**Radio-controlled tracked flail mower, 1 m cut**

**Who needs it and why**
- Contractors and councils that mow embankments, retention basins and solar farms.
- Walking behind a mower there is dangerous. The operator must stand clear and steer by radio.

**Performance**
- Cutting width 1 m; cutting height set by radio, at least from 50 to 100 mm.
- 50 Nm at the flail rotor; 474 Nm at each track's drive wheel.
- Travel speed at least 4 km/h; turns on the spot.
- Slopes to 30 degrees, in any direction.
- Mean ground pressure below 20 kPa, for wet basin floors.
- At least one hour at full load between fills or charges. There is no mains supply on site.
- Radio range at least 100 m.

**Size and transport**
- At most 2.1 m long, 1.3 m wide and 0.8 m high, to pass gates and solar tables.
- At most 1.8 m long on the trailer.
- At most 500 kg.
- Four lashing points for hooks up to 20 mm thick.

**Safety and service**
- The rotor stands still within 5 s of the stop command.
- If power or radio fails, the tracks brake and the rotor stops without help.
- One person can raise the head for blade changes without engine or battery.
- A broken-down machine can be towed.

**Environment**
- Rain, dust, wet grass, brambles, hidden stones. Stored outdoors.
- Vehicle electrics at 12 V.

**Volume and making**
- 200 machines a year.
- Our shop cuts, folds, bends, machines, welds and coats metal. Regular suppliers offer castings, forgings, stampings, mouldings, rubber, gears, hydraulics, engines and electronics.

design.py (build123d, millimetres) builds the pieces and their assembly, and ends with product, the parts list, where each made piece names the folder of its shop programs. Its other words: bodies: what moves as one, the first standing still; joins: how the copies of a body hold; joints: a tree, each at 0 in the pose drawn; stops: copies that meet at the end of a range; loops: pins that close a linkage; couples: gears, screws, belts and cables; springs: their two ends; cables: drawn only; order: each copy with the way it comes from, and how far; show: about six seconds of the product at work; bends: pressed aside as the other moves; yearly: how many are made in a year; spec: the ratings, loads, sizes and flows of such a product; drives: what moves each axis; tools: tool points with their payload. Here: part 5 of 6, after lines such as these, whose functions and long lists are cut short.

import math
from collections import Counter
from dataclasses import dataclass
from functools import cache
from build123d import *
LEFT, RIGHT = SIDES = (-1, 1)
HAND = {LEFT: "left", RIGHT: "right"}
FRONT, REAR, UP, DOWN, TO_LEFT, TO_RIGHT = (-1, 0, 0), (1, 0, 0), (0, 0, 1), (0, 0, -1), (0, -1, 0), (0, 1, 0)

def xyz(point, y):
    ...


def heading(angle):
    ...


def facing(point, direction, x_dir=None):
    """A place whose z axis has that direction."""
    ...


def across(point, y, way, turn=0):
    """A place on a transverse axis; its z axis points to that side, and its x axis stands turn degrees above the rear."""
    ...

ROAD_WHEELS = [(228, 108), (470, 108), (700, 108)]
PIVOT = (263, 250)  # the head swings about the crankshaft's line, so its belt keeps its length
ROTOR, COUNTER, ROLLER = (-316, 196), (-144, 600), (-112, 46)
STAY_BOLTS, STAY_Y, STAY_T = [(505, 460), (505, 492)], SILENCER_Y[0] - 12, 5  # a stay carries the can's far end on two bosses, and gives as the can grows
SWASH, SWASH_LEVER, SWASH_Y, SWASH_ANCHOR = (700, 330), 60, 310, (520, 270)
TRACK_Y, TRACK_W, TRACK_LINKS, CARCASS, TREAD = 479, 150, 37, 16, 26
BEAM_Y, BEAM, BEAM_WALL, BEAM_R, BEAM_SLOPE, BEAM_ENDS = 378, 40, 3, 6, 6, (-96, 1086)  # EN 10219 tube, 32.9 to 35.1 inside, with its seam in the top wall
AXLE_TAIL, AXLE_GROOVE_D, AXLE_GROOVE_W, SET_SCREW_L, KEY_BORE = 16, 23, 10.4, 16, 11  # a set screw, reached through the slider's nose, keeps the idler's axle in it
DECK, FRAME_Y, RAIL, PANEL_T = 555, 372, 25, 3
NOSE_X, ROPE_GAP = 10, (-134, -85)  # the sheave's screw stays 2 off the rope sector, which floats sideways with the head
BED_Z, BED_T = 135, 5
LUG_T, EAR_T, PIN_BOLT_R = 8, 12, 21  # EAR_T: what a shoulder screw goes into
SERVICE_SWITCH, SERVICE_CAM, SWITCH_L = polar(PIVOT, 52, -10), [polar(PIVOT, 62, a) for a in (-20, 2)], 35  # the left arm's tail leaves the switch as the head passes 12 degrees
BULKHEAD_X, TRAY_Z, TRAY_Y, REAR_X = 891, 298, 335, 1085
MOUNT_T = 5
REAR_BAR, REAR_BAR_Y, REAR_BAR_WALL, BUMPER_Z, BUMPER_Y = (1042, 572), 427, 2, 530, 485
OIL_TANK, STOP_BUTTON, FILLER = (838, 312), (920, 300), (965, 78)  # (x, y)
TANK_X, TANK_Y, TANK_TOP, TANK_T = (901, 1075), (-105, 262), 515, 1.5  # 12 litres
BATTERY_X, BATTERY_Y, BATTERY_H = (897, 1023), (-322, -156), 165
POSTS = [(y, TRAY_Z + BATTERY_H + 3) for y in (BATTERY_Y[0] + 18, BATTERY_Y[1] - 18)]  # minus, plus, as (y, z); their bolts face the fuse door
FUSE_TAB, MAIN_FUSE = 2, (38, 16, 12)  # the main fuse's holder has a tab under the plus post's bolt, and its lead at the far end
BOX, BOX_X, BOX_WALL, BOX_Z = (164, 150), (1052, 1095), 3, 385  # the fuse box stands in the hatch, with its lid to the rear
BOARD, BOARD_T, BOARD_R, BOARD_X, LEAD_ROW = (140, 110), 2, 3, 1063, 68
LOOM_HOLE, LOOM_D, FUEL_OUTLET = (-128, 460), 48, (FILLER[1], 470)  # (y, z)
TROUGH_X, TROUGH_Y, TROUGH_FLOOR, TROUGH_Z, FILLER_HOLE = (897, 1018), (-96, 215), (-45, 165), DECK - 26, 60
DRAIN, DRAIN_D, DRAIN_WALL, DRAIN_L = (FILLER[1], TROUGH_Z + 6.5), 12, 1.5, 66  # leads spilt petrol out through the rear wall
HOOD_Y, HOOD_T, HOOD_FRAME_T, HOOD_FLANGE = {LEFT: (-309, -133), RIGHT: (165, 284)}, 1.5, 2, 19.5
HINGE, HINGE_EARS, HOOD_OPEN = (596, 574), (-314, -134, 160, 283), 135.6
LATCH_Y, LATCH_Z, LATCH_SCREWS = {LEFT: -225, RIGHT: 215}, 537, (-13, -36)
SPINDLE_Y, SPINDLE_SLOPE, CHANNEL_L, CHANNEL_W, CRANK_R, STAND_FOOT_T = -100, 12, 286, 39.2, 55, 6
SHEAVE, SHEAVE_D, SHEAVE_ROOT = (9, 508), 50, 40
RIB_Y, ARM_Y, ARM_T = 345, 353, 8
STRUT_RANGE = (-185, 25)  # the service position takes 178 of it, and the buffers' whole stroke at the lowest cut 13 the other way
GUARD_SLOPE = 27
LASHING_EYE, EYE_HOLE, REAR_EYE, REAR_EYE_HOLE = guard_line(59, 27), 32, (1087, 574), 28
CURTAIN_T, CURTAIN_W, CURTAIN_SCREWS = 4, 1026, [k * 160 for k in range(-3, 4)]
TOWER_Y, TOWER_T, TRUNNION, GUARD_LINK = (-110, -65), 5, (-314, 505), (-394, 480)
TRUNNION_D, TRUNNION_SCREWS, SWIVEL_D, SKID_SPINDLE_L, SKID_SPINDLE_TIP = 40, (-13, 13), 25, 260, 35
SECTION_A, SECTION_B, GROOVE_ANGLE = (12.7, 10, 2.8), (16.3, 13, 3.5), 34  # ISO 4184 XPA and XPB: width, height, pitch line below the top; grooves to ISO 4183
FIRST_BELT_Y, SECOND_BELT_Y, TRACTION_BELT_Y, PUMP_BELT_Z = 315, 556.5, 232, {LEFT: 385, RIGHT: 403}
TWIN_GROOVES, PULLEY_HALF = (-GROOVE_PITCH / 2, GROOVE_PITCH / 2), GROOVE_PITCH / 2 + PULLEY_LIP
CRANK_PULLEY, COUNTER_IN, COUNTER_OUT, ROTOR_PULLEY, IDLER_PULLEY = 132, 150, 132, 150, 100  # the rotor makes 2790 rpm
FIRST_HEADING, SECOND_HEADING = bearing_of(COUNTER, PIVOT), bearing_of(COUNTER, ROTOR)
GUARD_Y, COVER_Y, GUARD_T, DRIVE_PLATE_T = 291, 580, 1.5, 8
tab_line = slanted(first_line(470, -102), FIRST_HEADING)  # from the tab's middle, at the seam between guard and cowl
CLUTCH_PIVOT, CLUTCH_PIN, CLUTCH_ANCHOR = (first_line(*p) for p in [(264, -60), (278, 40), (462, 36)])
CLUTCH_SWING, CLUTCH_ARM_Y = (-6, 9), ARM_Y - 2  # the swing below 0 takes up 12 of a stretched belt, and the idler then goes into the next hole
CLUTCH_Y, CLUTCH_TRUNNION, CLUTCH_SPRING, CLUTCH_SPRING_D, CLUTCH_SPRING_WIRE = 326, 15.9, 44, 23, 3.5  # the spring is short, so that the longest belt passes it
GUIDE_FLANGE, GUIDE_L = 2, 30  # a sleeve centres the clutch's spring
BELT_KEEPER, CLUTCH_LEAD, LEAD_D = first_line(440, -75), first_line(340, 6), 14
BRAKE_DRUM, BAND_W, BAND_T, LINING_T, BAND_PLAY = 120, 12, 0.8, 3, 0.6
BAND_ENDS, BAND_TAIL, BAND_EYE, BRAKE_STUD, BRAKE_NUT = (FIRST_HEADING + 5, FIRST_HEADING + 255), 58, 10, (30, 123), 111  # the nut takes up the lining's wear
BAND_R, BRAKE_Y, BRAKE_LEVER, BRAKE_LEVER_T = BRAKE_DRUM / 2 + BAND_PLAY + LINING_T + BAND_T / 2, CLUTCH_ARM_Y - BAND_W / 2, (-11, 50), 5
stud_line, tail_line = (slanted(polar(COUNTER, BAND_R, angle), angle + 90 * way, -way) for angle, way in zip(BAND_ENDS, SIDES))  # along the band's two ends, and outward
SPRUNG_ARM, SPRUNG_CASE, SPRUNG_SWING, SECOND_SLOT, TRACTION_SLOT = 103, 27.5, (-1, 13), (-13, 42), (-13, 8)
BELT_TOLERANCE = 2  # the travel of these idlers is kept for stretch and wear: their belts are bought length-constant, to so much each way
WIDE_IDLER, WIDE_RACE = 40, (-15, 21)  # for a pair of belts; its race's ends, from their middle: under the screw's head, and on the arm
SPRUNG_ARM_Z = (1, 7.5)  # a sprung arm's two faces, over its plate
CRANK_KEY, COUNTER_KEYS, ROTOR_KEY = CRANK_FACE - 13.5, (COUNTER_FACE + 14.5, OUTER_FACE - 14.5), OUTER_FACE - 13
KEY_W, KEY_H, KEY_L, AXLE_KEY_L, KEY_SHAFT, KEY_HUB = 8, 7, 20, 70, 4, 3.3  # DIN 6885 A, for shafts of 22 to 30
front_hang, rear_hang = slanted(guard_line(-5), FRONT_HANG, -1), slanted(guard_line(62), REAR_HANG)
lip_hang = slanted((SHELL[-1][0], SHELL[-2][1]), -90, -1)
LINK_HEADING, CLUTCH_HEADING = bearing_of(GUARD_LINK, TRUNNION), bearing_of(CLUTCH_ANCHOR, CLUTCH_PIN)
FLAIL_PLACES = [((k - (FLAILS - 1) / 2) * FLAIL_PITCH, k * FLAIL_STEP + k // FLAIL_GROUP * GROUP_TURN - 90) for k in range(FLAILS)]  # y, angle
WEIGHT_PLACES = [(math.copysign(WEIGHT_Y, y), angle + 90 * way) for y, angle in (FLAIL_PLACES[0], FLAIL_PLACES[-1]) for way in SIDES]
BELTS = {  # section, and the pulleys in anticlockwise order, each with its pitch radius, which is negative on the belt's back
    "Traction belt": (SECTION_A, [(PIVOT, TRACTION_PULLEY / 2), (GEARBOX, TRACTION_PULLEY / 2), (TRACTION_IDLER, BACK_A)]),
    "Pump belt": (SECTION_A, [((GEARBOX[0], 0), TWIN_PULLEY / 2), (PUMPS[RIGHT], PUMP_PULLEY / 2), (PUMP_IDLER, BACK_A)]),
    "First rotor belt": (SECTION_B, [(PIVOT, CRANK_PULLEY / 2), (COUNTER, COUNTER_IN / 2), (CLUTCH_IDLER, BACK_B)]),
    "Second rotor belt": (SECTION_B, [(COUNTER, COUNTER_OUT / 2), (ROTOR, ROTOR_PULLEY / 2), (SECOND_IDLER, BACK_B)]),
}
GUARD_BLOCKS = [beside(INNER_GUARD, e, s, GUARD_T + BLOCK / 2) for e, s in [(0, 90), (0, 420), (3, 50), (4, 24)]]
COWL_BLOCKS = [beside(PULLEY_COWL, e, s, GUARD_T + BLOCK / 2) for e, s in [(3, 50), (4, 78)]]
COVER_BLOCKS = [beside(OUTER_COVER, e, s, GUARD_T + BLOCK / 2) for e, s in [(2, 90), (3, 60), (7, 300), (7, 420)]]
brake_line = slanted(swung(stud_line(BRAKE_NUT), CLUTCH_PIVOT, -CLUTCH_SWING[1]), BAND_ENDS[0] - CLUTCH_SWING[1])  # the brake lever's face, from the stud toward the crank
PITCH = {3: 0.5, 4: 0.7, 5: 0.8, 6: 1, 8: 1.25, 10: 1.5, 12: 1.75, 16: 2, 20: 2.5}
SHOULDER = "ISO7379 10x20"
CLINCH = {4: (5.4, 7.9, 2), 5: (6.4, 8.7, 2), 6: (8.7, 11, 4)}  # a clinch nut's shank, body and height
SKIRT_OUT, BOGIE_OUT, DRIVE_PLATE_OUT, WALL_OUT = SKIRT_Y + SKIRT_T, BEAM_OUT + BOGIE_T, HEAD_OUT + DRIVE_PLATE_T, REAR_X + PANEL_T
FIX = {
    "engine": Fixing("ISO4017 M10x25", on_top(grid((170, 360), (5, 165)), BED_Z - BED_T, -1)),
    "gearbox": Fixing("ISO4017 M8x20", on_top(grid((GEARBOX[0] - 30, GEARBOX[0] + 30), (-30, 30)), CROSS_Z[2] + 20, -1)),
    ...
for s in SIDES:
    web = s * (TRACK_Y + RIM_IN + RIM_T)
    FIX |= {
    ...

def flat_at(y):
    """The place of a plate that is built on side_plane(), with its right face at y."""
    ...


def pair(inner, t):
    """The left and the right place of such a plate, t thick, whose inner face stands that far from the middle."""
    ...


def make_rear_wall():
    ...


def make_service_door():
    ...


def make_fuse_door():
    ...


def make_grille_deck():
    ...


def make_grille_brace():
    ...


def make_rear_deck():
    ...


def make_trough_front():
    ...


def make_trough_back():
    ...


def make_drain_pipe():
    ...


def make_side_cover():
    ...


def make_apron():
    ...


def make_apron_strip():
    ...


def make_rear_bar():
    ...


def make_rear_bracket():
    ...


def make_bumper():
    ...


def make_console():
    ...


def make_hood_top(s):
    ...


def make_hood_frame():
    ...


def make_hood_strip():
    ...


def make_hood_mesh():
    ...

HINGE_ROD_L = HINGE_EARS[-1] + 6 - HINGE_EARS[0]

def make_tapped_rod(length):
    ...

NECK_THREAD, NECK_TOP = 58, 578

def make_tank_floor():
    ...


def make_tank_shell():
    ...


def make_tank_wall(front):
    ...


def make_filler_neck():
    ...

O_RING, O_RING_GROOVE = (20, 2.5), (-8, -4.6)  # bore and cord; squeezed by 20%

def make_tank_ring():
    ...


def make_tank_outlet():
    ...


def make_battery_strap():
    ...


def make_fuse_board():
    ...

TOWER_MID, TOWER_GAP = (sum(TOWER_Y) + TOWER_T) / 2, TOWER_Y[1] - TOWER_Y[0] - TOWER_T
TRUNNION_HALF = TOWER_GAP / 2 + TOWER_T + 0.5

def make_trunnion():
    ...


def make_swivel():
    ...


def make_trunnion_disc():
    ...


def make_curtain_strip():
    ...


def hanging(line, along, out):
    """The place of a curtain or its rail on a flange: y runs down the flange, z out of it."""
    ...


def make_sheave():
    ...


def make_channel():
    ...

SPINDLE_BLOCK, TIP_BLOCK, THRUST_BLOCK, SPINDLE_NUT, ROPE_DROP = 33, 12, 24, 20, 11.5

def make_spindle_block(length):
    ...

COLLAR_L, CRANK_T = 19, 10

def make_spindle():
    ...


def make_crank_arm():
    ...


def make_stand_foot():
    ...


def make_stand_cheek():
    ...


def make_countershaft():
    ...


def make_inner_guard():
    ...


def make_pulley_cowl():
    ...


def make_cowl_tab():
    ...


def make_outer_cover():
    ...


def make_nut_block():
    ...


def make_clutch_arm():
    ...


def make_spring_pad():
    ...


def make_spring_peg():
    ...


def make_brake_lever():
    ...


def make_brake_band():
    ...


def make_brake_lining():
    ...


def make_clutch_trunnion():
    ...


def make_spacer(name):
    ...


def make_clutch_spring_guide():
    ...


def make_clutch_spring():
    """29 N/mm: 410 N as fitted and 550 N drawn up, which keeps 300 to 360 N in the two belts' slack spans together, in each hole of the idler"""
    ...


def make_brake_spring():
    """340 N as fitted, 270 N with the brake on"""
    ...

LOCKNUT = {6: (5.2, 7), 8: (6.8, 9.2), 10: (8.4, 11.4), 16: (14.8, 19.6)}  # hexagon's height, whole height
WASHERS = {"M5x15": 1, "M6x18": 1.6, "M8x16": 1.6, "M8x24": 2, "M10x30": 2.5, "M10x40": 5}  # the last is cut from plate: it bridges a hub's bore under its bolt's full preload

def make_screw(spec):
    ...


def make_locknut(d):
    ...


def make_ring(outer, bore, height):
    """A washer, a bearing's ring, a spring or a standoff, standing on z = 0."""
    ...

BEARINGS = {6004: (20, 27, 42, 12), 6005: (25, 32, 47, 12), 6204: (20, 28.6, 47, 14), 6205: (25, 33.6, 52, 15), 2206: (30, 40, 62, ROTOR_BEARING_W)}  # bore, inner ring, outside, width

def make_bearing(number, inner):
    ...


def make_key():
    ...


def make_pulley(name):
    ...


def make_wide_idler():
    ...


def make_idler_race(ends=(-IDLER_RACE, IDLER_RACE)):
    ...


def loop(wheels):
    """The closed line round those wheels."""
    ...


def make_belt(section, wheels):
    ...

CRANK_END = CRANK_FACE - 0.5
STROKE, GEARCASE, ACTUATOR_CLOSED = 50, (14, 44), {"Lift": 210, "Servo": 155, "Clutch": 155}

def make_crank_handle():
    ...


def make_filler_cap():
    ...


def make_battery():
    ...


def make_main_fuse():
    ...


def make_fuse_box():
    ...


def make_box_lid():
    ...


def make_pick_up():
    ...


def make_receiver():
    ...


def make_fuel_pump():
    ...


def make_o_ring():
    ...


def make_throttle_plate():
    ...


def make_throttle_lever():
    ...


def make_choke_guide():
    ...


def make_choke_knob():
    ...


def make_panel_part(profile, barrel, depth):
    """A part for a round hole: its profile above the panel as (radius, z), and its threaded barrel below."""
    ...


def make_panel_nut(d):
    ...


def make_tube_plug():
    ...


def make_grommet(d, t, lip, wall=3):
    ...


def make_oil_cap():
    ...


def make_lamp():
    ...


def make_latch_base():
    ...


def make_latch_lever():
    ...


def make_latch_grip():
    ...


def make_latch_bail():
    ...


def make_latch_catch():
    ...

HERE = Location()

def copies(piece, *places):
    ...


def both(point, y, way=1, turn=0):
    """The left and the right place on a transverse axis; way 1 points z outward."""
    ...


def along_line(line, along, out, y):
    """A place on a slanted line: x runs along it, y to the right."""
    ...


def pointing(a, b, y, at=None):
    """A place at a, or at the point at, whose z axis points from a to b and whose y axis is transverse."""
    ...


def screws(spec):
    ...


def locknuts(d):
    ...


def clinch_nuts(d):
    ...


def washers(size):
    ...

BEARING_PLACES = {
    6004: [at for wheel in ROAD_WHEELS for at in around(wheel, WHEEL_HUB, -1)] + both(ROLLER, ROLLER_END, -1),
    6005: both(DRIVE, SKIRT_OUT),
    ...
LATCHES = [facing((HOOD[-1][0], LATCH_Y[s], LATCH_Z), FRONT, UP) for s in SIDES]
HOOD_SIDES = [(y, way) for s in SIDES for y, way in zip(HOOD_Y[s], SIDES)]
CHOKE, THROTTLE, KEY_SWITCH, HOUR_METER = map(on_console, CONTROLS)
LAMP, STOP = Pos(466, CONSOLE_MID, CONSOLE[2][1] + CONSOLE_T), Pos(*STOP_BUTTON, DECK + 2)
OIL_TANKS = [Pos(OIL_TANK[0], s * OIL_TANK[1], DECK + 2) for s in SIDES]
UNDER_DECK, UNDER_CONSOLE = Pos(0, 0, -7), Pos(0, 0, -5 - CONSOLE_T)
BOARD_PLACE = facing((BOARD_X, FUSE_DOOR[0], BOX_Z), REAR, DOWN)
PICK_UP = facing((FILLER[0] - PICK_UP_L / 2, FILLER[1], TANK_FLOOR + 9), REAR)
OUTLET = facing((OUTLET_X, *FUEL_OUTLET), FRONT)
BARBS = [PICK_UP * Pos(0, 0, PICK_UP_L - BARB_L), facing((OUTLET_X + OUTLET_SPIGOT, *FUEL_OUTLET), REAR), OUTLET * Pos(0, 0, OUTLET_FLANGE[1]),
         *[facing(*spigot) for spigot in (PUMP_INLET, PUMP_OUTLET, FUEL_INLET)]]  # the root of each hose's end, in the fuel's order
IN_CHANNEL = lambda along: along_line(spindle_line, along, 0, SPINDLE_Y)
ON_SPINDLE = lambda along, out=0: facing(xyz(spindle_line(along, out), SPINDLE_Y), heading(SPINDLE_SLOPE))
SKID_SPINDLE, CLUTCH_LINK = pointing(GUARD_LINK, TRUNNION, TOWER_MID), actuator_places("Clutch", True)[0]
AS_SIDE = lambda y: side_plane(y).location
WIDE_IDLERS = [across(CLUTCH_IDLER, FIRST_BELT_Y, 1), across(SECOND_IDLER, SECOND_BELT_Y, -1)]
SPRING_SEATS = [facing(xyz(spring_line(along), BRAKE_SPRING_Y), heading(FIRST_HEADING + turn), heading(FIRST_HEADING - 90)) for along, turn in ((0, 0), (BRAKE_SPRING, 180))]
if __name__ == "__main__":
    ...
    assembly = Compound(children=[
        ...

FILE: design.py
        *copies(make_curtain_strip(), hanging(rear_hang, 26, CURTAIN_T), hanging(lip_hang, 22, CURTAIN_T)),  # Curtain strip
        across(TRUNNION, TOWER_MID, 1, LINK_HEADING) * make_trunnion(),  # Trunnion-1
        *copies(make_trunnion_disc(), *[across(TRUNNION, TOWER_MID + t * TRUNNION_HALF, t, LINK_HEADING) for t in SIDES]),  # Trunnion disc
        across(GUARD_LINK, TOWER_MID, 1, LINK_HEADING) * make_swivel(),  # Swivel-1

        SKID_SPINDLE * Pos(0, 0, SKID_SPINDLE_L - SKID_SPINDLE_TIP) * make_screw(f"ISO4017 M16x{SKID_SPINDLE_L}"),  # Skid spindle-1
        *copies(make_locknut(16), *[SKID_SPINDLE * Rot(X=turn) * Pos(0, 0, SWIVEL_D / 2 + 0.1) for turn in (0, 180)]),  # Locknut M16

        across(COUNTER, 0, 1) * make_countershaft(),  # Countershaft-1
        across(COUNTER, FIRST_BELT_Y, 1) * make_pulley("Inner counter pulley"),  # Inner counter pulley-1
        across(COUNTER, SECOND_BELT_Y, 1) * make_pulley("Outer counter pulley"),  # Outer counter pulley-1
        across(ROTOR, SECOND_BELT_Y, 1) * make_pulley("Rotor pulley"),  # Rotor pulley-1
        *copies(make_key(), *[across(p, y, 1) * Pos(r - KEY_SHAFT, 0, 0) for p, y, r in
                              [(PIVOT, CRANK_KEY, 14), *[(COUNTER, y, 12.5) for y in COUNTER_KEYS], (ROTOR, ROTOR_KEY, 12.5)]]),  # Key
        *copies(make_belt(*BELTS["First rotor belt"]), *[AS_SIDE(FIRST_BELT_Y + y) for y in TWIN_GROOVES]),  # First rotor belt
        *copies(make_belt(*BELTS["Second rotor belt"]), *[AS_SIDE(SECOND_BELT_Y + y) for y in TWIN_GROOVES]),  # Second rotor belt
        *copies(make_wide_idler(), *WIDE_IDLERS),  # Wide belt idler
        *copies(make_idler_race(WIDE_RACE), *WIDE_IDLERS),  # Wide belt idler race
        flat_at(CLUTCH_ARM_Y) * make_clutch_arm(),  # Clutch arm-1
        along_line(brake_line, 0, 0, BRAKE_Y) * make_brake_lever(),  # Brake lever-1
        HERE * make_brake_band(),  # Brake band-1
        HERE * make_brake_lining(),  # Brake lining-1
        pointing(stud_line(BRAKE_NUT), stud_line(BRAKE_STUD[1]), BRAKE_Y) * make_locknut(6),  # Brake nut-1
        WIDE_IDLERS[0] * Pos(0, 0, WIDE_RACE[1]) * make_spacer("Clutch idler spacer"),  # Clutch idler spacer-1
        across(CLUTCH_PIVOT, ARM_Y - 0.2, -1) * make_spacer("Clutch hub"),  # Clutch hub-1
        across(CLUTCH_PIN, CLUTCH_Y, 1, CLUTCH_HEADING) * make_clutch_trunnion(),  # Clutch trunnion-1
        CLUTCH_LINK * Pos(0, 0, CLUTCH_TRUNNION / 2 + GUIDE_FLANGE) * make_clutch_spring(),  # Clutch spring-1
        CLUTCH_LINK * Pos(0, 0, CLUTCH_TRUNNION / 2) * make_clutch_spring_guide(),  # Clutch spring guide-1
        *copies(make_spring_pad(), *SPRING_SEATS),  # Spring pad
        *copies(make_spring_peg(), *SPRING_SEATS),  # Spring peg
        SPRING_SEATS[0] * make_brake_spring(),  # Brake spring-1
        HERE * make_inner_guard(),  # Inner belt guard-1
        HERE * make_pulley_cowl(),  # Pulley cowl-1
        across(tab_line(0), GUARD_Y + GUARD_T, 1, FIRST_HEADING) * make_cowl_tab(),  # Cowl tab-1
        HERE * make_outer_cover(),  # Outer belt cover-1
        *copies(make_nut_block(), *[across(p, ARM_Y, -1, a) for p, a in GUARD_BLOCKS + COWL_BLOCKS]),  # Guard nut block
        *copies(make_nut_block(), *[across(p, DRIVE_PLATE_OUT, 1, a) for p, a in COVER_BLOCKS]),  # Cover nut block

        HERE * make_apron(),  # Apron-1
        HERE * make_apron_strip(),  # Apron strip-1
        HERE * make_tank_floor(),  # Tank floor-1
        HERE * make_tank_shell(),  # Tank shell-1
        HERE * make_tank_wall(True),  # Tank front-1
        HERE * make_tank_wall(False),  # Tank back-1
        Pos(*FILLER, TANK_TOP) * make_filler_neck(),  # Filler neck-1
        OUTLET * make_tank_ring(),  # Tank ring-1
        OUTLET * make_tank_outlet(),  # Tank outlet-1
        OUTLET * Pos(0, 0, sum(O_RING_GROOVE) / 2) * make_o_ring(),  # O-ring-1
        facing((BULKHEAD_X, *LOOM_HOLE), REAR) * make_grommet(LOOM_D, PANEL_T, 3),  # Grommet-1
        across(CLUTCH_LEAD, ARM_Y, 1) * make_grommet(LEAD_D, ARM_T, 1),  # Small grommet-1
        *copies(make_ring(12.4, 11, 7), *[at * Pos(0, 0, 5) for at in BARBS]),  # Hose clip
        PICK_UP * make_pick_up(),  # Fuel pick-up-1
        Pos(*FILLER, TROUGH_Z) * make_grommet(FILLER_HOLE, 2, 3, wall=4),  # Filler seal-1
        Pos(*FILLER, NECK_TOP) * make_filler_cap(),  # Filler cap-1
        HERE * make_fuel_pump(),  # Fuel pump-1
        HERE * make_battery(),  # Battery-1
        facing((BATTERY_X[1], *POSTS[1]), REAR) * make_main_fuse(),  # Main fuse-1
        HERE * make_battery_strap(),  # Battery strap-1
        HERE * make_receiver(),  # Receiver-1
        HERE * make_rear_wall(),  # Rear wall-1
        HERE * make_fuse_door(),  # Fuse door-1
        *copies(make_spacer("Door sleeve"), *[facing((WALL_OUT, y, z), REAR) for (_, y, z), _ in FIX["fuse door"].seats]),  # Door sleeve
        HERE * make_service_door(),  # Service door-1
        HERE * make_fuse_box(),  # Fuse box-1
        HERE * make_box_lid(),  # Fuse box lid-1
        BOARD_PLACE * make_fuse_board(),  # Fuse board-1
        HERE * make_grille_deck(),  # Grille deck-1
        HERE * make_grille_brace(),  # Grille brace-1
        HERE * make_rear_deck(),  # Rear deck-1
        HERE * make_trough_front(),  # Trough front-1
        HERE * make_trough_back(),  # Trough back-1
        facing((TROUGH_X[1], *DRAIN), REAR) * make_drain_pipe(),  # Drain pipe-1
        *copies(make_side_cover(), *pair(FRAME_Y, 1.5)),  # Side cover
        across(REAR_BAR, 0, 1) * make_rear_bar(),  # Rear bar-1
        *copies(make_tube_plug(), *both(REAR_BAR, REAR_BAR_Y)),  # Tube plug
        *copies(make_rear_bracket(), *pair(FRAME_Y, 4)),  # Rear bracket
        *copies(make_spacer("Rear eye ring"), *both(REAR_EYE, FRAME_Y, -1)),  # Rear eye ring
        HERE * make_bumper(),  # Bumper-1
        HERE * make_console(),  # Console-1
        *copies(make_panel_part([(22.5, 0), (22.5, 44, 4), (18, 48)], 36, 40), *OIL_TANKS),  # Oil tank
        *copies(make_oil_cap(), *[at * Pos(0, 0, 48) for at in OIL_TANKS]),  # Oil cap
        STOP * make_panel_part([(15, 0), (15, 11), (10, 11), (10, 18), (18, 18), (18, 40, 5)], 22, 34),  # Stop button-1
        KEY_SWITCH * make_panel_part([(15, 0), (15, 10, 2), (8, 10), (8, 24, 2)], 22, 36),  # Key switch-1
        HOUR_METER * make_panel_part([(21, 0), (21, 6, 2)], 36, 24),  # Hour meter-1
        LAMP * make_lamp(),  # Warning lamp-1
        *copies(make_panel_nut(36), *[at * UNDER_DECK for at in OIL_TANKS], HOUR_METER * UNDER_CONSOLE),  # Panel nut M36
        *copies(make_panel_nut(22), STOP * UNDER_DECK, KEY_SWITCH * UNDER_CONSOLE),  # Panel nut M22
        *copies(make_panel_nut(12), LAMP * UNDER_CONSOLE, CHOKE * UNDER_CONSOLE),  # Panel nut M12
        THROTTLE * make_throttle_plate(),  # Throttle plate-1
        THROTTLE * make_throttle_lever(),  # Throttle lever-1
        CHOKE * make_choke_guide(),  # Choke guide-1
        CHOKE * make_choke_knob(),  # Choke knob-1

        across(SHEAVE, ROPE_GAP[0] + 10, 1) * make_sheave(),  # Sheave-1
        HERE * make_stand_foot(),  # Stand foot-1
        *copies(make_stand_cheek(), flat_at(SPINDLE_Y - CHANNEL_W / 2), flat_at(SPINDLE_Y + CHANNEL_W / 2 + 3)),  # Stand cheek
        IN_CHANNEL(0) * make_channel(),  # Spindle channel-1
        IN_CHANNEL(-CHANNEL_L) * make_spindle_block(TIP_BLOCK),  # Tip block-1
        IN_CHANNEL(-THRUST_BLOCK) * make_spindle_block(THRUST_BLOCK),  # Thrust block-1
        IN_CHANNEL(TIP_BLOCK - CHANNEL_L) * make_spindle_block(SPINDLE_NUT),  # Spindle nut-1
        ON_SPINDLE(-CHANNEL_L) * make_spindle(),  # Spindle-1
        ON_SPINDLE(0) * make_spacer("Spindle collar"),  # Spindle collar-1
        ON_SPINDLE(COLLAR_L) * make_crank_arm(),  # Crank arm-1
        ON_SPINDLE(COLLAR_L + CRANK_T, -CRANK_R) * make_crank_handle(),  # Crank handle-1

        HERE * make_hood_top(LEFT),  # Left hood top-1
        HERE * make_hood_top(RIGHT),  # Right hood top-1
        *copies(make_hood_frame(), *[flat_at(y - way * HOOD_T + HOOD_FRAME_T * (way < 0)) for y, way in HOOD_SIDES]),  # Hood frame
        *copies(make_hood_mesh(), *[flat_at(y + HOOD_T * (way < 0)) for y, way in HOOD_SIDES]),  # Hood mesh
        *copies(make_hood_strip(), *[Pos(0, y, 0) for y in LATCH_Y.values()]),  # Hood strip
        across(HINGE, HINGE_EARS[0], 1) * make_tapped_rod(HINGE_ROD_L),  # Hinge rod-1
        *copies(make_latch_base(), *LATCHES),  # Latch base
        *copies(make_latch_lever(), *LATCHES),  # Latch lever
        *copies(make_latch_grip(), *LATCHES),  # Latch grip
        *copies(make_latch_bail(), *LATCHES),  # Latch bail
        *copies(make_latch_catch(), *LATCHES),  # Latch catch

        *copies(make_bearing(6004, True), *BEARING_PLACES[6004]),  # Bearing 6004 inner
        *copies(make_bearing(6004, False), *BEARING_PLACES[6004]),  # Bearing 6004 outer
        *copies(make_bearing(6005, True), *BEARING_PLACES[6005]),  # Bearing 6005 inner
        *copies(make_bearing(6005, False), *BEARING_PLACES[6005]),  # Bearing 6005 outer
        *copies(make_bearing(6204, True), *BEARING_PLACES[6204]),  # Bearing 6204 inner
        *copies(make_bearing(6204, False), *BEARING_PLACES[6204]),  # Bearing 6204 outer
        *copies(make_bearing(6205, True), *BEARING_PLACES[6205]),  # Bearing 6205 inner
        *copies(make_bearing(6205, False), *BEARING_PLACES[6205]),  # Bearing 6205 outer
        *copies(make_bearing(2206, True), *BEARING_PLACES[2206]),  # Bearing 2206 inner
        *copies(make_bearing(2206, False), *BEARING_PLACES[2206]),  # Bearing 2206 outer
        *screws("ISO10642 M8x20"),  # Countersunk screw M8x20
        *screws("ISO4017 M6x12"),  # Hex bolt M6x12
        *screws("ISO4017 M6x16"),  # Hex bolt M6x16
        *screws("ISO4017 M6x20"),  # Hex bolt M6x20
        *screws("ISO4017 M6x30"),  # Hex bolt M6x30
        *screws("ISO4017 M6x45"),  # Hex bolt M6x45
        *screws("ISO4017 M8x20"),  # Hex bolt M8x20
        *screws("ISO4017 M8x25"),  # Hex bolt M8x25
        *screws("ISO4017 M8x40"),  # Hex bolt M8x40
        *screws("ISO4017 M8x45"),  # Hex bolt M8x45
        *screws("ISO4017 M8x55"),  # Hex bolt M8x55
        *screws("ISO4017 M8x60"),  # Hex bolt M8x60
        *screws("ISO4017 M8x75"),  # Hex bolt M8x75
        *screws("ISO4017 M10x20"),  # Hex bolt M10x20
        *screws("ISO4017 M10x25"),  # Hex bolt M10x25
        *screws("ISO4017 M10x30"),  # Hex bolt M10x30
        *screws("ISO4017 M10x35"),  # Hex bolt M10x35
        *screws("ISO4017 M10x75"),  # Hex bolt M10x75
        *screws("ISO4017 M16x35"),  # Hex bolt M16x35
        *screws("ISO4762 M8x12"),  # Socket screw M8x12
        *screws("ISO4762 M8x25"),  # Socket screw M8x25
        *screws("ISO4762 M8x80"),  # Socket screw M8x80
        *screws("ISO4762 M8x85"),  # Socket screw M8x85
        *screws("ISO7380 M3x6"),  # Button screw M3x6
        *screws("ISO7380 M4x8"),  # Button screw M4x8
        *screws("ISO7380 M5x10"),  # Button screw M5x10
        *screws("ISO7380 M6x8"),  # Button screw M6x8
        *screws("ISO7380 M6x12"),  # Button screw M6x12
        *screws("ISO7380 M6x20"),  # Button screw M6x20
        *screws("ISO7380 M6x35"),  # Button screw M6x35
        *screws("ISO7380 M8x25"),  # Button screw M8x25
        *screws("ISO7380 M8x50"),  # Button screw M8x50
        *screws("RIVET 4x5"),  # Rivet 4x5
        *screws("RIVET 5x3.5"),  # Rivet 5x3.5
        *screws("RIVET 5x5"),  # Rivet 5x5
        *screws(SHOULDER),  # Shoulder screw 10x20
        *locknuts(6),  # Locknut M6
        *locknuts(8),  # Locknut M8
        *locknuts(10),  # Locknut M10
        *washers("M5x15"),  # Washer M5x15
        *washers("M6x18"),  # Washer M6x18
        *washers("M8x16"),  # Washer M8x16
        *washers("M8x24"),  # Washer M8x24
        *washers("M10x30"),  # Washer M10x30
        *washers("M10x40"),  # Washer M10x40
        *clinch_nuts(4),  # Clinch nut M4
        *clinch_nuts(5),  # Clinch nut M5
        *clinch_nuts(6),  # Clinch nut M6
    ])


# ================================================================ Pieces
ORANGE, BLACK, ZINC, ALUMINIUM, RUBBER = "#f59211 paint", "black paint", "zinc steel", "aluminium", "black rubber"
MADE = {
    ("structural steel S355", ORANGE): [
        "Track beam", "Front cross tube", "Bed tube", "Front post", "Main post", "Left diagonal", "Right diagonal", "Left nose tube", "Right nose tube", "Deck tube",
        "Left top rail", "Right top rail", "Front brace", "Gearbox plate", "Transaxle plate", "Pivot lug", "Swash lug", "Traction idler plate", "Strut lug", "Sheave lug",
        "Hinge ear", "Latch plate", "Bogie plate", "Outrigger", "Tension nut", "Left head side", "Right head side", "Head rib", "Left tower cheek", "Right tower cheek", "Tower cap", "Console",
        "Silencer stay", "Rope keeper", "Lift ear", "Prop lug"],
    ("mild steel S235", ORANGE): [
        "Engine bed", "Left side panel", "Right side panel", "Tray", "Post sleeve", "Deck sleeve", "Small deck sleeve", "Apron sleeve", "Pump idler bracket", "Battery stop", "Rear wall", "Tank floor", "Filler neck", "Spindle channel", "Tip block", "Cover nut block", "Head shell", "Head back",
        "Door sleeve", "Drain pipe", "Tank ring"],
    ("steel DC01", ORANGE): ["Fuse door", "Service door", "Rear deck", "Trough front", "Trough back", "Tank shell", "Tank front", "Tank back", "Badge", "Outer belt cover"],
    ("mild steel S235", BLACK): [
        "Left track plate", "Right track plate", "Guard front bar", "Guard rear bar", "Guard end", "Guard rib"],
    ("structural steel S355", BLACK): ["Rotor tube", "Left rotor stub", "Right rotor stub", "Flail lug", "Balance weight"],
    ("steel DC01", BLACK): ["Left hood top", "Right hood top", "Hood mesh", "Grille deck", "Grille brace", "Traction belt guard", "Side cover", "Air duct", "Track cover", "Guard panel", "Battery strap"],
    ("structural steel S355", ZINC): [
        "Left arm", "Right arm", "Strut boss", "Clutch boss", "Belt keeper", "Countershaft tube", "Drive plate", "Flange plate", "Cradle lever", "Cradle bar", "Cradle lug", "Lift bracket", "Right lift bracket",
        "Drive hub", "Sprocket", "Road wheel hub", "Clutch arm", "Brake lever", "Clutch hub", "Slider", "Spindle", "Spindle collar", "Crank arm", "Rope sector", "Stand foot", "Stand cheek",
        "Spring pad", "Spring peg", "Arm pad", "Washer M10x40", "Inner cradle lug", "Clutch stud", "Cowl tab"],
    ("mild steel S235", ZINC): [
        "Idler rim", "Drive rim", "Road wheel rim", "Skid runner", "Skid tube", "Skid plate", "Curtain strip", "Apron strip", "Rear bar", "Rear bracket",
        "Bumper", "Guard nut block", "Trunnion", "Thrust block", "Hinge rod", "Release slider", "Rim spacer", "Road wheel spacer", "Drive axle spacer",
        "Roller spacer", "Crank spacer", "Idler inner spacer", "Idler post", "Long idler post", "Rope post", "Spring seat", "Guide rod", "Rotor spacer", "Roller tube", "Roller cap", "Trunnion disc", "Skid cap",
        "Tank outlet", "Cradle sleeve", "Clutch idler spacer", "Clutch spring guide", "Eye ring", "Rear eye ring"],
    ("steel DC01", ZINC): ["Curtain rail", "Inner belt guard", "Pulley cowl", "Hood frame", "Hood strip"],
    ("alloy steel 42CrMo4", ZINC): ["Idler axle", "Pivot keeper", "Lift pin"],  # quenched and tempered bar, as sold: about 30 HRC, yield 750 MPa
    ("steel C45", ZINC): ["Skid bush", "Swivel", "Clutch trunnion", "Road wheel axle", "Roller axle", "Pivot pin", "Countershaft", "Engine traction pulley", "Engine rotor pulley", "Gearbox pulley",
                          "Twin pulley", "Inner counter pulley", "Outer counter pulley", "Rotor pulley"],
    ("steel C45", BLACK): ["Blade"],
    ("steel C45", "blackened steel"): ["Flail bush"],
    ("aluminium 6061-T6", ALUMINIUM): ["Idler hub", "Idler cap", "Outboard housing", "Left rotor housing", "Right rotor housing"],
    ("brass C360", "brass"): ["Spindle nut", "Sheave"],
    ("rubber NR", RUBBER): ["Long curtain", "Short curtain", "Apron"],
    ("spring steel", ZINC): ["Clutch spring", "Brake spring"],
    ("FR4", "black plastic"): ["Fuse board"],
}
PIECES = {name: {"folder": name.lower().replace(" ", "_"), "material": material, "finish": finish} for (material, finish), names in MADE.items() for name in names}


def thread(male, d, start, end, pitch=None):
    return {"male": male, "d": d, "pitch": pitch or PITCH[d], "from": tuple(start), "to": tuple(end)}


def on_axis(male, d, z0, z1, pitch=None):
    return [thread(male, d, (0, 0, z0), (0, 0, z1), pitch)]


def tapped(name, skip, depth, keep=lambda point: True):
    """The threads in a bought unit for the screws of a fixing; they begin so far behind the screws' heads."""
    return [thread(False, FIX[name].d, Vector(p) - Vector(way) * skip, Vector(p) - Vector(way) * depth) for p, way in FIX[name].seats if keep(p)]


def buy(what, *parts):
    """A bought unit, and its parts as (name, material, finish, grams, threads)."""
    for name, material, finish, grams, *threads in parts:
        PIECES[name] = {"bought": what, "material": material, "finish": finish, "grams": grams} | ({"threads": threads[0]} if threads else {})


PIECES["Spindle"]["threads"] = on_axis(True, 12, -0.3, CHANNEL_L - THRUST_BLOCK)
PIECES["Spindle nut"]["threads"] = [thread(False, 12, (0, 0, 0), (SPINDLE_NUT, 0, 0))]
PIECES["Eye ring"]["set"] = True
PIECES["Filler neck"]["threads"] = on_axis(True, NECK_THREAD, NECK_TOP - TANK_TOP - 14, NECK_TOP - TANK_TOP, 2)

buy("V-twin petrol engine 627 cc, 15.5 kW at 3600 rpm, shaft 28 mm, 12 V starter motor, 20 A alternator, governor and choke for Bowden cables, oil pressure switch, with silencer",
    ("Engine block", "cast aluminium", ALUMINIUM, 27600, tapped("engine", BED_T, 29) + tapped("silencer", 6, 24)),
    ("Engine shroud", "pressed steel", BLACK, 6500), ("Valve cover", "cast aluminium", ALUMINIUM, 300), ("Air cleaner", "PP", "black plastic", 1200),
    ("Crankshaft", "forged steel", "steel", 1700, on_axis(False, 10, CRANK_END, CRANK_END - 28)))
buy("silencer for V-twin petrol engine 627 cc, with manifold and heat shield", ("Silencer", "aluminised steel", "dark grey paint", 4400, tapped("silencer stay", STAY_T, 24)),
    ("Silencer jacket", "stainless steel over mineral wool", "steel", 700))
buy("bevel gearbox 1:1, 15 kW at 3600 rpm, shafts 25 mm",
    ("Gearbox case", "cast aluminium", ALUMINIUM, 2200, tapped("gearbox", LUG_T, 24)),
    ("Gearbox input", "steel", "steel", 1400, on_axis(False, 10, TRACTION_BELT_Y + 8.5, TRACTION_BELT_Y - 19.5)),
    ("Gearbox output", "steel", "steel", 750, on_axis(False, 10, PUMP_BELT_Z[RIGHT] + 8.5, PUMP_BELT_Z[RIGHT] - 19.5)))
TRANSAXLE = "hydrostatic transaxle: variable piston pump, piston motor, reducer 22:1, spring return to neutral, spring-applied brake lifted by 12 V 2 A, bypass with detent, 474 Nm, axle 25 mm"
for s in SIDES:
    buy(TRANSAXLE, (f"{HAND[s].title()} transaxle", "cast aluminium", ALUMINIUM, 14800, tapped("transaxle", MOUNT_T, 22, lambda p: p[1] * s > 0)),
        (f"{HAND[s].title()} pump input", "steel", "black plastic", 1700))
buy(TRANSAXLE, ("Drive axle", "steel", "steel", 2200, on_axis(False, 10, SKIRT_OUT + 11.5, SKIRT_OUT - 16.5)),
    ("Bypass plunger", "steel", ZINC, 40, on_axis(True, 6, 0, 10)), ("Swash lever", "steel", ZINC, 180, [thread(False, 8, (-SWASH_LEVER, 0, 0), (-SWASH_LEVER, 0, -EAR_T))]))
for use, what, grams in (("Lift", "self-locking screw actuator with eyes of 10, 2500 N, holds 6000 N, 3.5 mm/s, limit switches", (600, 273, 327)),
                         ("Servo", "back-drivable ball screw actuator with eyes of 10, 400 N, 40 mm/s", (400, 273, 200)),
                         ("Clutch", "back-drivable ball screw actuator with holding magnet, one eye of 10, 600 N, 12 mm/s", (380, 160, 170))):
    buy(f"{what}, position sensor, 12 V 3 A, stroke {STROKE}", (f"{use} actuator housing", "aluminium and zinc", ALUMINIUM, grams[0]),
        (f"{use} actuator motor", "steel", BLACK, grams[1]), (f"{use} actuator rod", "stainless steel", "chrome", grams[2]))
PIECES["Clutch actuator rod"]["threads"] = on_axis(False, 8, -CLUTCH_TRUNNION / 2, -CLUTCH_TRUNNION / 2 - 20)
buy(f"tension spring strut with eyes 22/32, stroke {STRUT_RANGE[1] - STRUT_RANGE[0]}, 600 N", ("Strut body", "steel", ZINC, 1150), ("Strut rod", "steel", "chrome", 620))
buy(f"rubber track {TRACK_W} wide, {TRACK_LINKS} links, with steel cords and inserts", ("Track", "rubber", RUBBER, 24000))

for name, (section, wheels) in BELTS.items():
    (width, height, _), length = section, round(loop(wheels).length, -1)
    kind, sold = ("XPA", "") if section == SECTION_A else ("XPB", ", raw edge, sold as a matched pair")
    within = "" if name == "First rotor belt" else f", length-constant to +-{BELT_TOLERANCE}"
    buy(f"cogged narrow V-belt {kind} {width} x {height} for back idlers, EPDM with aramid cord, pitch length {length:.0f}{within}{sold}", (name, "rubber EPDM", RUBBER, round(width * height * length / 1000)))
    PIECES[name]["flexible"] = True
buy(f"flat idler pulley {IDLER_PULLEY} x 22 with flanges and ball bearing, bore 8", ("Belt idler", "steel", ZINC, 480), ("Belt idler race", "steel", "steel", 40))
buy(f"flat idler pulley {IDLER_PULLEY} x {WIDE_IDLER} with flanges and two sealed ball bearings, bore 8", ("Wide belt idler", "steel", ZINC, 700), ("Wide belt idler race", "steel", "steel", 60))
buy(f"rotary spring belt tensioner with friction damper, 25 Nm, arm {SPRUNG_ARM}", ("Belt tensioner case", "steel", ZINC, 220),
    ("Belt tensioner arm", "steel", ZINC, 170, [thread(False, 8, (SPRUNG_ARM, 0, SPRUNG_ARM_Z[1]), (SPRUNG_ARM, 0, SPRUNG_ARM_Z[0]))]))
buy("disc spring pack, 32 nested pairs of DIN 2093 A 31.5 x 16.3 x 1.75 in series, 134.4 free, 4500 N at 125", ("Spring pack", "spring steel 51CrV4", "blackened steel", 500))
buy("bore circlip DIN 472 62 x 2, groove 65 x 2.15", ("Bore circlip", "spring steel", "blackened steel", 12))
PIECES["Bore circlip"]["flexible"] = True
buy("thrust washer 20 x 36 x 1.5, bronze", ("Thrust washer", "bronze", "bronze", 9))
buy("weighted fuel pick-up with strainer, for a 6 mm hose", ("Fuel pick-up", "brass", "brass", 50))
buy("grommet 60 x 52 for a 2 mm panel, NBR", ("Filler seal", "rubber NBR", RUBBER, 7))
buy("strip fuse 30 A 32 V in a sealed holder for a battery post", ("Main fuse", "PA6-GF30 and tinned copper", "black plastic", 25))
buy("fuse box IP66 164 x 150 x 46, with lugs, membrane grommets and a sealed lid", ("Fuse box", "PC V0", "dark grey plastic", 190, tapped("board", BOARD_T, 8) + tapped("box lid", BOX_WALL, 10)))
buy("lid with seal for fuse box IP66 164 x 150", ("Fuse box lid", "PC V0", "dark grey plastic", 85))
buy("stepless ear clamp 11 x 7 for fuel hose", ("Hose clip", "stainless steel", "steel", 2))
buy("flanged plain bush 20 x 23 x 10, flange 30, bronze", ("Pivot bush", "bronze", "bronze", 12))
buy("parallel key DIN6885 A 8 x 7 x 20", ("Key", "steel C45", "steel", 8))
buy("revolving handle DIN98 23 x 84, M8", ("Crank handle", "bakelite", "black plastic", 70, on_axis(True, 8, 0, -CRANK_T)))
buy("ball knob DIN319 25, with M6 stud", ("Ball knob", "bakelite", "black plastic", 14, on_axis(True, 6, 0, -10)))
buy(f"brake band {BAND_W} wide for a drum of {BRAKE_DRUM}, with woven lining, eye and M6 stud", ("Brake lining", "phenolic", "dark grey plastic", 15),
    ("Brake band", "spring steel", ZINC, 55, [thread(True, 6, xyz(stud_line(BRAKE_NUT - 10), BRAKE_Y), xyz(stud_line(BRAKE_STUD[1]), BRAKE_Y))]))
buy("rubber buffer 40 x 30, NR 55 Shore A, with M8 insert", ("Buffer", "rubber NR", RUBBER, 60, on_axis(False, 8, 0, 13)))
buy("O-ring 20 x 2.5, FKM", ("O-ring", "rubber FKM", RUBBER, 1))
buy("throttle control with friction lever and Bowden cable", ("Throttle plate", ZINC, ZINC, 70), ("Throttle lever", "steel and PA6", "black plastic", 25))
buy("choke control with friction pull knob and Bowden cable, M12 x 1.5", ("Choke guide", ZINC, ZINC, 25, on_axis(True, 12, 0, -12, 1.5)), ("Choke knob", "steel and PA6", "black plastic", 10))
buy("inductive proximity switch M12 x 1 x 35, range 4, 12 V, normally open, IP67", ("Service switch", "brass", "chrome", 25, on_axis(True, 12, 0, SWITCH_L, 1)))
buy("panel nut M12 x 1", ("Switch nut", "brass", "chrome", 4, on_axis(False, 12, 0, 5, 1)))
buy("fuel cap M58 x 2 with vent valve", ("Filler cap", "PA6", "black plastic", 70, on_axis(False, NECK_THREAD, -13, 0, 2)))
buy("electric fuel pump 12 V 1 A, with filter and shut-off valve", ("Fuel pump", "steel", ZINC, 350))
buy("cable grommet 48 x 42 for a 3 mm panel, EPDM", ("Grommet", "rubber", RUBBER, 6))
buy("cable grommet 14 x 8 for an 8 mm panel, EPDM", ("Small grommet", "rubber", RUBBER, 1))
buy("rubber plug for tube 20 x 2, EPDM", ("Tube plug", "rubber", RUBBER, 4))
buy("sealed AGM starter battery 12 V 30 Ah", ("Battery", "PP and lead", "black plastic", 9200, tapped("minus post", 0, 15) + tapped("plus post", FUSE_TAB, FUSE_TAB + 15)))
buy("radio receiver 12 V, 2.4 GHz, 300 m, with five 25 A motor bridges, relay outputs, stop input and aerial, IP67", ("Receiver", "PA6", "light grey plastic", 1100))
buy("oil expansion tank 0.1 l with breather cap, M36 x 1.5 neck", ("Oil tank", "HDPE", "#e8e6dc plastic", 60, on_axis(True, 36, 0, -12, 1.5)), ("Oil cap", "PP", "#f2560f plastic", 15))
buy("emergency stop button 22 mm, 36 mm head, twist release, 2 NC and 1 NO, 10 A", ("Stop button", "PA6", "red plastic", 56, on_axis(True, 22, 0, -12, 1.5)))
buy("key switch 22 mm, 12 V 10 A, with a magneto contact that closes at off", ("Key switch", "PA6", "black plastic", 60, on_axis(True, 22, 0, -12, 1.5)))
buy("hour meter and tachometer 12 V, 36 mm", ("Hour meter", "ABS", "black plastic", 45, on_axis(True, 36, 0, -12, 1.5)))
buy("flashing LED warning lamp 12 V 3 W, M12 stud", ("Warning lamp", "PC", "#ff8a00 plastic", 60, on_axis(True, 12, 0, -16, 1.5)))
for d in (12, 22, 36):
    buy(f"panel nut M{d} x 1.5", (f"Panel nut M{d}", "PA6", "black plastic", d / 6, on_axis(False, d, 0, 5, 1.5)))
buy("over-centre hood fastener with red grip and wire bail, 750 N", ("Latch base", ZINC, ZINC, 9), ("Latch lever", ZINC, ZINC, 12), ("Latch grip", "PVC", "red plastic", 4), ("Latch bail", ZINC, ZINC, 5))
buy("keeper for over-centre hood fastener, 28 wide", ("Latch catch", ZINC, ZINC, 7))
buy("shoulder screw 10 x 20, M8, ISO 7379, 12.9", ("Shoulder screw 10x20", "steel", "blackened steel", 27, on_axis(True, 8, -2.8, -13)))
buy("socket head screw M16 x 100, threaded to the head, 8.8", ("Tension screw", "steel", ZINC, 165, on_axis(True, 16, 0, -100)))
for (n, (bore, _, outside, width)), grams in zip(BEARINGS.items(), (69, 80, 106, 128, 260)):
    buy(f"{'self-aligning' if n == 2206 else 'deep groove'} ball bearing {n}-2RS{' C3' * (n in (2206, 6205))}, {bore} x {outside} x {width}", *[(f"Bearing {n} {ring}", "bearing steel", "steel", round(grams * share)) for ring, share in (("inner", 0.35), ("outer", 0.65))])
for size, t in list(WASHERS.items())[:-1]:
    buy(f"large or penny washer {size.replace('x', ', ')} x {t}, zinc steel", (f"Washer {size}", ZINC, ZINC, round(int(size.split("x")[1]) ** 2 * t / 180, 1)))
PIECES |= {"Washer M8x16": {"bought": "ISO7089 M8", "finish": ZINC}, "Brake nut": {"bought": "ISO7040 M6", "finish": ZINC}}

SCREW_NAMES = {"ISO4017": "Hex bolt", "ISO4762": "Socket screw", "ISO7380": "Button screw", "ISO10642": "Countersunk screw", "ISO7379": "Shoulder screw", "RIVET": "Rivet"}
FASTENERS, CLINCHED, counted = {}, {}, Counter()  # for each fixing and each of its seats: the names of washer, screw and nut; for each sheet: its clinch nuts


def next_copy(piece):
    counted[piece] += 1
    return f"{piece}-{counted[piece]}"


def sheet_behind(name, y):
    """The sheet that holds the clinch nut for a screw."""
    if name == "latch":
        return f"Latch plate-{1 + (y > 0)}"
    if name == "trough":
        return "Trough back-1"
    return "Rear wall-1" if name in ("service door", "fuse door", "fuse box") else "Tray-1" if abs(y) < TRAY_Y else f"{HAND[math.copysign(1, y)].title()} side panel-1"


for name, fixing in FIX.items():
    for point, way in fixing.seats if fixing.clinch else ():
        CLINCHED.setdefault(sheet_behind(name, point[1]), []).append((next_copy(f"Clinch nut M{fixing.d}"), way))
    standard, size = fixing.screw.split()
    screw = f"{SCREW_NAMES[standard]} {size}"
    PIECES.setdefault(screw, {"bought": fixing.screw, "finish": "blackened steel" if name in ("housing", "left flange") else ZINC})
    FASTENERS[name] = [(fixing.washer and next_copy(f"Washer {fixing.washer}"), next_copy(screw), fixing.grip and next_copy(f"Locknut M{fixing.d}")) for _ in fixing.seats]
PIECES |= {f"Locknut M{d}": {"bought": f"ISO7040 M{d}", "finish": ZINC} for d in LOCKNUT}
PIECES |= {f"Clinch nut M{d}": {"bought": f"CLINCH M{d}", "finish": ZINC} for d in CLINCH}
PIECES |= {"Set screw M10x16": {"bought": f"ISO4026 M10x{SET_SCREW_L}"}, "Skid spindle": {"bought": f"ISO4017 M16x{SKID_SPINDLE_L}", "finish": ZINC}}


# ================================================================ Order of assembly
NUMBER = {LEFT: 1, RIGHT: 2}


def one(*pieces):
    return [f"{piece}-1" for piece in pieces]


def nth(piece, *numbers):
    return [f"{piece}-{n}" for n in numbers]


def first(count, *pieces):
    return [name for piece in pieces for name in nth(piece, *range(1, count + 1))]


def own(s, *pieces):
    """The copies on that side."""
    return [f"{piece}-{NUMBER[s]}" for piece in pieces]


def handed(s, *pieces):
    return [f"{HAND[s].title()} {piece}-1" for piece in pieces]


def bearing(number, n):
    return [f"Bearing {number} inner-{n}", f"Bearing {number} outer-{n}"]


def sideways(s):
    return 0, s, 0


def put(names, way=None, travel=300, **words):
    return [{"put": names} | ({"from": tuple(way), "travel": travel} if way is not None else {}) | words]


def lead(names, *moves):
    return [{"put": names, "path": [tuple(move) for move in moves]}]


def lay(name, how="wound"):
    """Belts and tracks are endless, and are slipped over their wheels while the idlers stand back"""
    return [{"put": [name], "in_place": how}]


def group(name, steps, way=None, travel=300, path=None, **words):
    """Builds those steps on the bench, then fits the whole."""
    return [{"group": name, "steps": steps}, *(lead([f"@{name}"], *path) if path else put([f"@{name}"], way, travel, **words))]


def from_sides(*pieces, way=1, travel=300):
    return [step for s in SIDES for step in put(own(s, *pieces), sideways(s * way), travel)]


def fasten(*names, only=lambda k, point: True, screw_from=None, nut_from=None, washer_from=None):
    """Washers, screws and nuts of those fixings, a step for each direction; in a tight place they first come from the side."""
    steps = []
    for name in names:
        fixing, ways = FIX[name], {}
        for k, ((point, way), parts) in enumerate(zip(fixing.seats, FASTENERS[name])):
            if only(k, point):
                ways.setdefault(tuple(round(v, 6) for v in way), []).append(parts)
        for way, sets in ways.items():
            washers, bolts, nuts = map(list, zip(*sets))
            steps += lead(washers, washer_from, Vector(way) * 10) if washer_from else put(washers, way, 10) if fixing.washer else []
            steps += lead(bolts, Vector(way) * (fixing.length + 2), *filter(None, [screw_from]))
            steps += lead(nuts, Vector(way) * (fixing.grip - fixing.length - 2), *filter(None, [nut_from])) if fixing.grip else []
    return steps


def one_by_one(name, screws_from={}, nuts_from={}):
    """A step for each screw of a fixing; those in tight places, by their number, first come from the side."""
    return [step for k in range(len(FIX[name].seats)) for step in fasten(name, only=lambda n, point: n == k, screw_from=screws_from.get(k), nut_from=nuts_from.get(k))]


def with_nuts(sheet):
    """A sheet, and its clinch nuts pressed in from behind."""
    ways = dict.fromkeys(way for _, way in CLINCHED[sheet])
    return put([sheet]) + [step for way in ways for step in put([nut for nut, own_way in CLINCHED[sheet] if own_way == way], [-v for v in way], 10)]


def on_hand(s):
    return lambda k, point: point[1] * s > 0


def contents(steps):
    return [name for step in steps for name in (contents(step["steps"]) if "group" in step else step["put"]) if name[0] != "@"]


def actuator(use, n):
    return [f"{use} actuator {part}-{n}" for part in ("housing", "motor", "rod")]


def belt_idler(n, piece="Belt idler"):
    return [f"{piece}-{n}", f"{piece} race-{n}"]


IDLER_COPIES = {"traction": belt_idler(3), "clutch": belt_idler(1, "Wide belt idler"), "second": belt_idler(2, "Wide belt idler")}  # pulley, race


def flail(k):
    (y, angle), bush = FLAIL_PLACES[k], nth("Flail bush", k + 1)
    blades = put(bush) + put(nth("Blade", 2 * k + 1), TO_LEFT, 40) + put(nth("Blade", 2 * k + 2), TO_RIGHT, 40)
    return group(f"flail {k + 1}", blades, heading(angle), 150) + fasten("flail", only=lambda n, point: n == k)


def rims(piece, n):
    """Both rims of wheel n."""
    return put(nth(piece, 2 * n - 1), TO_LEFT, 60) + put(nth(piece, 2 * n), TO_RIGHT, 60)


def bearings(number, n):
    """Both bearings of wheel n."""
    return put(bearing(number, 2 * n - 1), TO_LEFT, 60) + put(bearing(number, 2 * n), TO_RIGHT, 60)


def road_wheel(n):
    return put(nth("Road wheel hub", n)) + rims("Road wheel rim", n) + put(nth("Road wheel axle", n), TO_LEFT, 150) + bearings(6004, n) + rims("Road wheel spacer", n)


def idler(s):
    n = NUMBER[s]
    return put(own(s, "Idler hub")) + put(own(s, "Idler inner spacer"), TO_LEFT, 80) + bearings(6204, n) + rims("Idler rim", n) + put(own(s, "Idler cap"), sideways(s), 40) + fasten(f"{HAND[s]} idler rims")


def drive_wheel(s):
    n = NUMBER[s]
    steps = put(own(s, "Drive hub")) + put(own(s, "Sprocket"), sideways(s), 60)
    for t, k in zip(SIDES, (8 * n - 8, 8 * n - 4)):
        steps += put(nth("Rim spacer", *range(k + 1, k + 5)), sideways(t), 60)
    return steps + rims("Drive rim", n) + fasten(f"{HAND[s]} drive rims")


def undercarriage(s):
    n, out, hand = NUMBER[s], sideways(s), HAND[s]
    steps = group(f"{hand} idler", idler(s), out, 120) + fasten(f"{hand} idler axle")
    steps += group(f"{hand} drive wheel", drive_wheel(s), out, 200) + put(own(s, "Drive axle spacer"), out, 80)
    for k in range(len(ROAD_WHEELS)):
        steps += group(f"road wheel {2 * k + n}", road_wheel(2 * k + n), DOWN, 200)
    steps += fasten("axle inner", only=on_hand(s))
    plate = put(handed(s, "track plate")) + put(own(s, "Badge"), out, 20) + fasten("badge", only=on_hand(s))
    plate += group(f"{hand} outboard bearing", put(own(s, "Outboard housing")) + put(bearing(6005, n), out, 20), out, 20) + fasten("outboard", only=on_hand(s))
    return (steps + put(own(s, "Track cover"), UP, 30) + fasten("track cover", only=on_hand(s)) + lay(f"Track-{n}", "opened")
            + group(f"{hand} track plate", plate, out, 60) + fasten("skirt", "axle outer", f"{hand} drive axle", only=on_hand(s)))


def hood(s):
    n = NUMBER[s]
    steps = put(handed(s, "hood top")) + put(nth("Hood frame", 2 * n - 1, 2 * n), DOWN, 150) + rims("Hood mesh", n) + put(own(s, "Latch catch"), FRONT, 20)
    return steps + put(own(s, "Hood strip"), DOWN, 30) + fasten(f"{HAND[s]} hood", f"{HAND[s]} hood strip", f"{HAND[s]} catch")


def skid(s):
    return put(own(s, "Skid plate")) + put(own(s, "Skid runner"), sideways(s), 60) + put(own(s, "Skid tube"), heading(GUARD_SLOPE + 90), 60) + put(own(s, "Skid cap"), FRONT, 30)


def tensioner(n, which, way, idler_from, screw_from=None):
    """A sprung arm, fitted from that side, and its idler."""
    steps = put(nth("Belt tensioner case", n) + nth("Belt tensioner arm", n), way, 20) + fasten(f"{which} tensioner")
    return steps + put(IDLER_COPIES[which], idler_from, 60) + fasten(f"{which} idler", screw_from=screw_from)


def spring_pad(n):
    return put(nth("Spring pad", n)) + put(nth("Spring peg", n), heading(FIRST_HEADING + 180 * (n - 1)), 20)


def curtain(name, clamp, fixing):
    out = FIX[fixing].seats[0][1]
    return put([name], out, 10) + put([clamp], out, 10) + fasten(fixing)


def panel_part(names, nut, way):
    return put(names, way, 60) + put([nut], [-v for v in way], 45)


FRAME = (
    put(one("Track beam")) + put(one("Front cross tube") + first(2, "Bed tube"), TO_RIGHT) + put(nth("Track beam", 2), TO_RIGHT)
    + put(first(2, "Tension nut"), heading(BEAM_SLOPE + 180), 480) + put(one("Engine bed"), DOWN)
    + put(one("Gearbox plate", "Traction idler plate", "Silencer stay") + first(2, "Swash lug", "Pivot lug", "Main post", "Front post"), UP)
    + from_sides("Transaxle plate", way=-1, travel=50) + from_sides("Bogie plate")
    + put(nth("Outrigger", 1, 2, 3, 4), TO_LEFT) + put(nth("Outrigger", 5, 6, 7, 8), TO_RIGHT)
    + put(one("Left diagonal", "Right diagonal"), UP) + put(one("Left nose tube", "Right nose tube"), UP) + put(one("Front brace"), REAR, 100) + put(first(2, "Lift ear"), FRONT, 40)
    + group("sheave lug", put(one("Sheave lug")) + put(first(2, "Rope keeper"), TO_LEFT, 40), FRONT) + [step for s in SIDES for step in group(f"{HAND[s]} latch plate", with_nuts(*own(s, "Latch plate")), FRONT)]
    + put(one("Left top rail", "Right top rail"), UP) + put(one("Prop lug"), UP) + put(one("Deck tube"), UP)
    + put(first(2, "Deck sleeve") + first(4, "Small deck sleeve"), UP, 40) + put(first(5, "Apron sleeve"), FRONT, 40)
    + put(nth("Post sleeve", 1, 2), TO_LEFT, 40) + put(nth("Post sleeve", 3, 4), TO_RIGHT, 40) + put(first(2, "Pump idler bracket"), DOWN, 40) + put(first(4, "Hinge ear"), UP) + from_sides("Strut lug")
    + group("rear box", with_nuts("Tray-1") + put(first(2, "Battery stop"), UP)
            + [step for s in SIDES for step in group(f"{HAND[s]} side panel", with_nuts(*handed(s, "side panel")), sideways(s))], UP, 400)
)
TENSIONING = (put(first(2, "Tension screw"), heading(BEAM_SLOPE), 850)
              + [step for s in SIDES for step in group(f"{HAND[s]} spring guide", put(own(s, "Guide rod")) + put(own(s, "Spring seat"), heading(BEAM_SLOPE), 20), heading(BEAM_SLOPE + 180), 420)]
              + [step for piece in ("Spring pack", "Slider") for step in put(first(2, piece), heading(BEAM_SLOPE + 180), 420)]
              + from_sides("Idler axle", travel=50) + put(first(2, "Set screw M10x16"), heading(BEAM_SLOPE + 180), 100))
ROTOR_WELDMENT = put(one("Rotor tube")) + put(one("Left rotor stub"), TO_LEFT, 60) + put(one("Right rotor stub"), TO_RIGHT, 60)
for k, (_, angle) in enumerate(FLAIL_PLACES):
    ROTOR_WELDMENT += put(nth("Flail lug", 2 * k + 1, 2 * k + 2), heading(angle), 50)
for k, (_, angle) in enumerate(WEIGHT_PLACES):
    ROTOR_WELDMENT += put(nth("Balance weight", k + 1), heading(angle), 30)
# Each rotor bearing is pressed by the one ring that is tight, on the bench; the housings then slide home by hand.
FIXED_BEARING = put(one("Right rotor housing")) + put(bearing(2206, 2), TO_LEFT, 30) + put(one("Bore circlip"), TO_LEFT, 10)
CLUTCH_ARM = (put(one("Clutch hub")) + put(one("Clutch arm"), TO_LEFT, 30) + put(one("Brake lever"), TO_LEFT, 20) + group("moving pad", spring_pad(2), heading(FIRST_HEADING - 90), 40)
              + put(one("Clutch trunnion"), TO_RIGHT, 40) + put(one("Clutch idler spacer"), TO_LEFT, 20) + put(IDLER_COPIES["clutch"], TO_LEFT, 40) + fasten("clutch idler"))
OFF_SPRING, ALONG_STUD = {"at": xyz(CLUTCH_PIVOT, ARM_Y), "axis": TO_LEFT, "angle": 17}, heading(BAND_ENDS[0] - 90)  # the crank goes on its stud, and then swings its peg into the brake spring
ROLLER_STEPS = (put(one("Roller tube")) + from_sides("Roller cap", travel=30) + put(one("Roller axle"), TO_LEFT, 720)
                + put(bearing(6004, 13), TO_LEFT, 30) + put(bearing(6004, 14), TO_RIGHT, 30) + from_sides("Roller spacer", travel=20))
GUARD = (put(one("Guard end")) + put(one("Guard front bar", "Guard rear bar"), TO_RIGHT) + put(nth("Guard end", 2), TO_RIGHT)
         + put(first(2, "Guard rib"), heading(GUARD_SLOPE + 90), 80) + put(one("Guard panel"), heading(GUARD_SLOPE + 90), 80) + put(one("Swivel"), TO_LEFT, 60) + from_sides("Eye ring", travel=20)
         + curtain("Long curtain-1", "Curtain rail-1", "front curtain") + curtain("Long curtain-2", "Curtain strip-1", "rear curtain"))
RIGHT_ARM = (put(one("Right arm")) + put(nth("Pivot bush", 4), TO_RIGHT, 20) + put(one("Countershaft tube", "Clutch stud") + nth("Strut boss", 2), TO_RIGHT, 40)
             + put(one("Clutch boss", "Belt keeper") + nth("Arm pad", 2), TO_LEFT, 40) + group("fixed pad", spring_pad(1), TO_LEFT, 40) + put(one("Drive plate"), TO_RIGHT, 40) + put(one("Small grommet"), TO_RIGHT, 20)
             + put(bearing(6205, 1), TO_LEFT, 30) + put(one("Brake spring"), heading(FIRST_HEADING), 20) + group("clutch arm", CLUTCH_ARM, TO_LEFT, 60, turn=OFF_SPRING)
             + fasten("clutch pivot") + put(actuator("Clutch", 1), TO_LEFT, 60) + fasten("clutch anchor")
             + group("clutch spring", put(one("Clutch spring guide")) + put(one("Clutch spring"), heading(CLUTCH_HEADING), CLUTCH_SPRING), TO_LEFT, 40) + fasten("clutch spring")
             + lead(one("Brake band", "Brake lining"), Vector(ALONG_STUD) * -60, Vector(TO_LEFT) * 60) + fasten("brake band") + put(one("Brake nut"), ALONG_STUD, 20)
             + group("countershaft", put(one("Countershaft")) + put(bearing(6205, 2), TO_RIGHT, 70), TO_RIGHT, 260) + lead(nth("Key", 2), (10, 0, 0), (0, -40, 0)) + put(nth("Key", 3), REAR, 10)
             + put(one("Inner counter pulley"), TO_LEFT, 60) + put(one("Outer counter pulley"), TO_RIGHT, 60) + fasten("counter pulleys") + tensioner(2, "second", TO_RIGHT, TO_RIGHT))
LINK_WAY, LINK_BACK = heading(LINK_HEADING), heading(LINK_HEADING + 180)
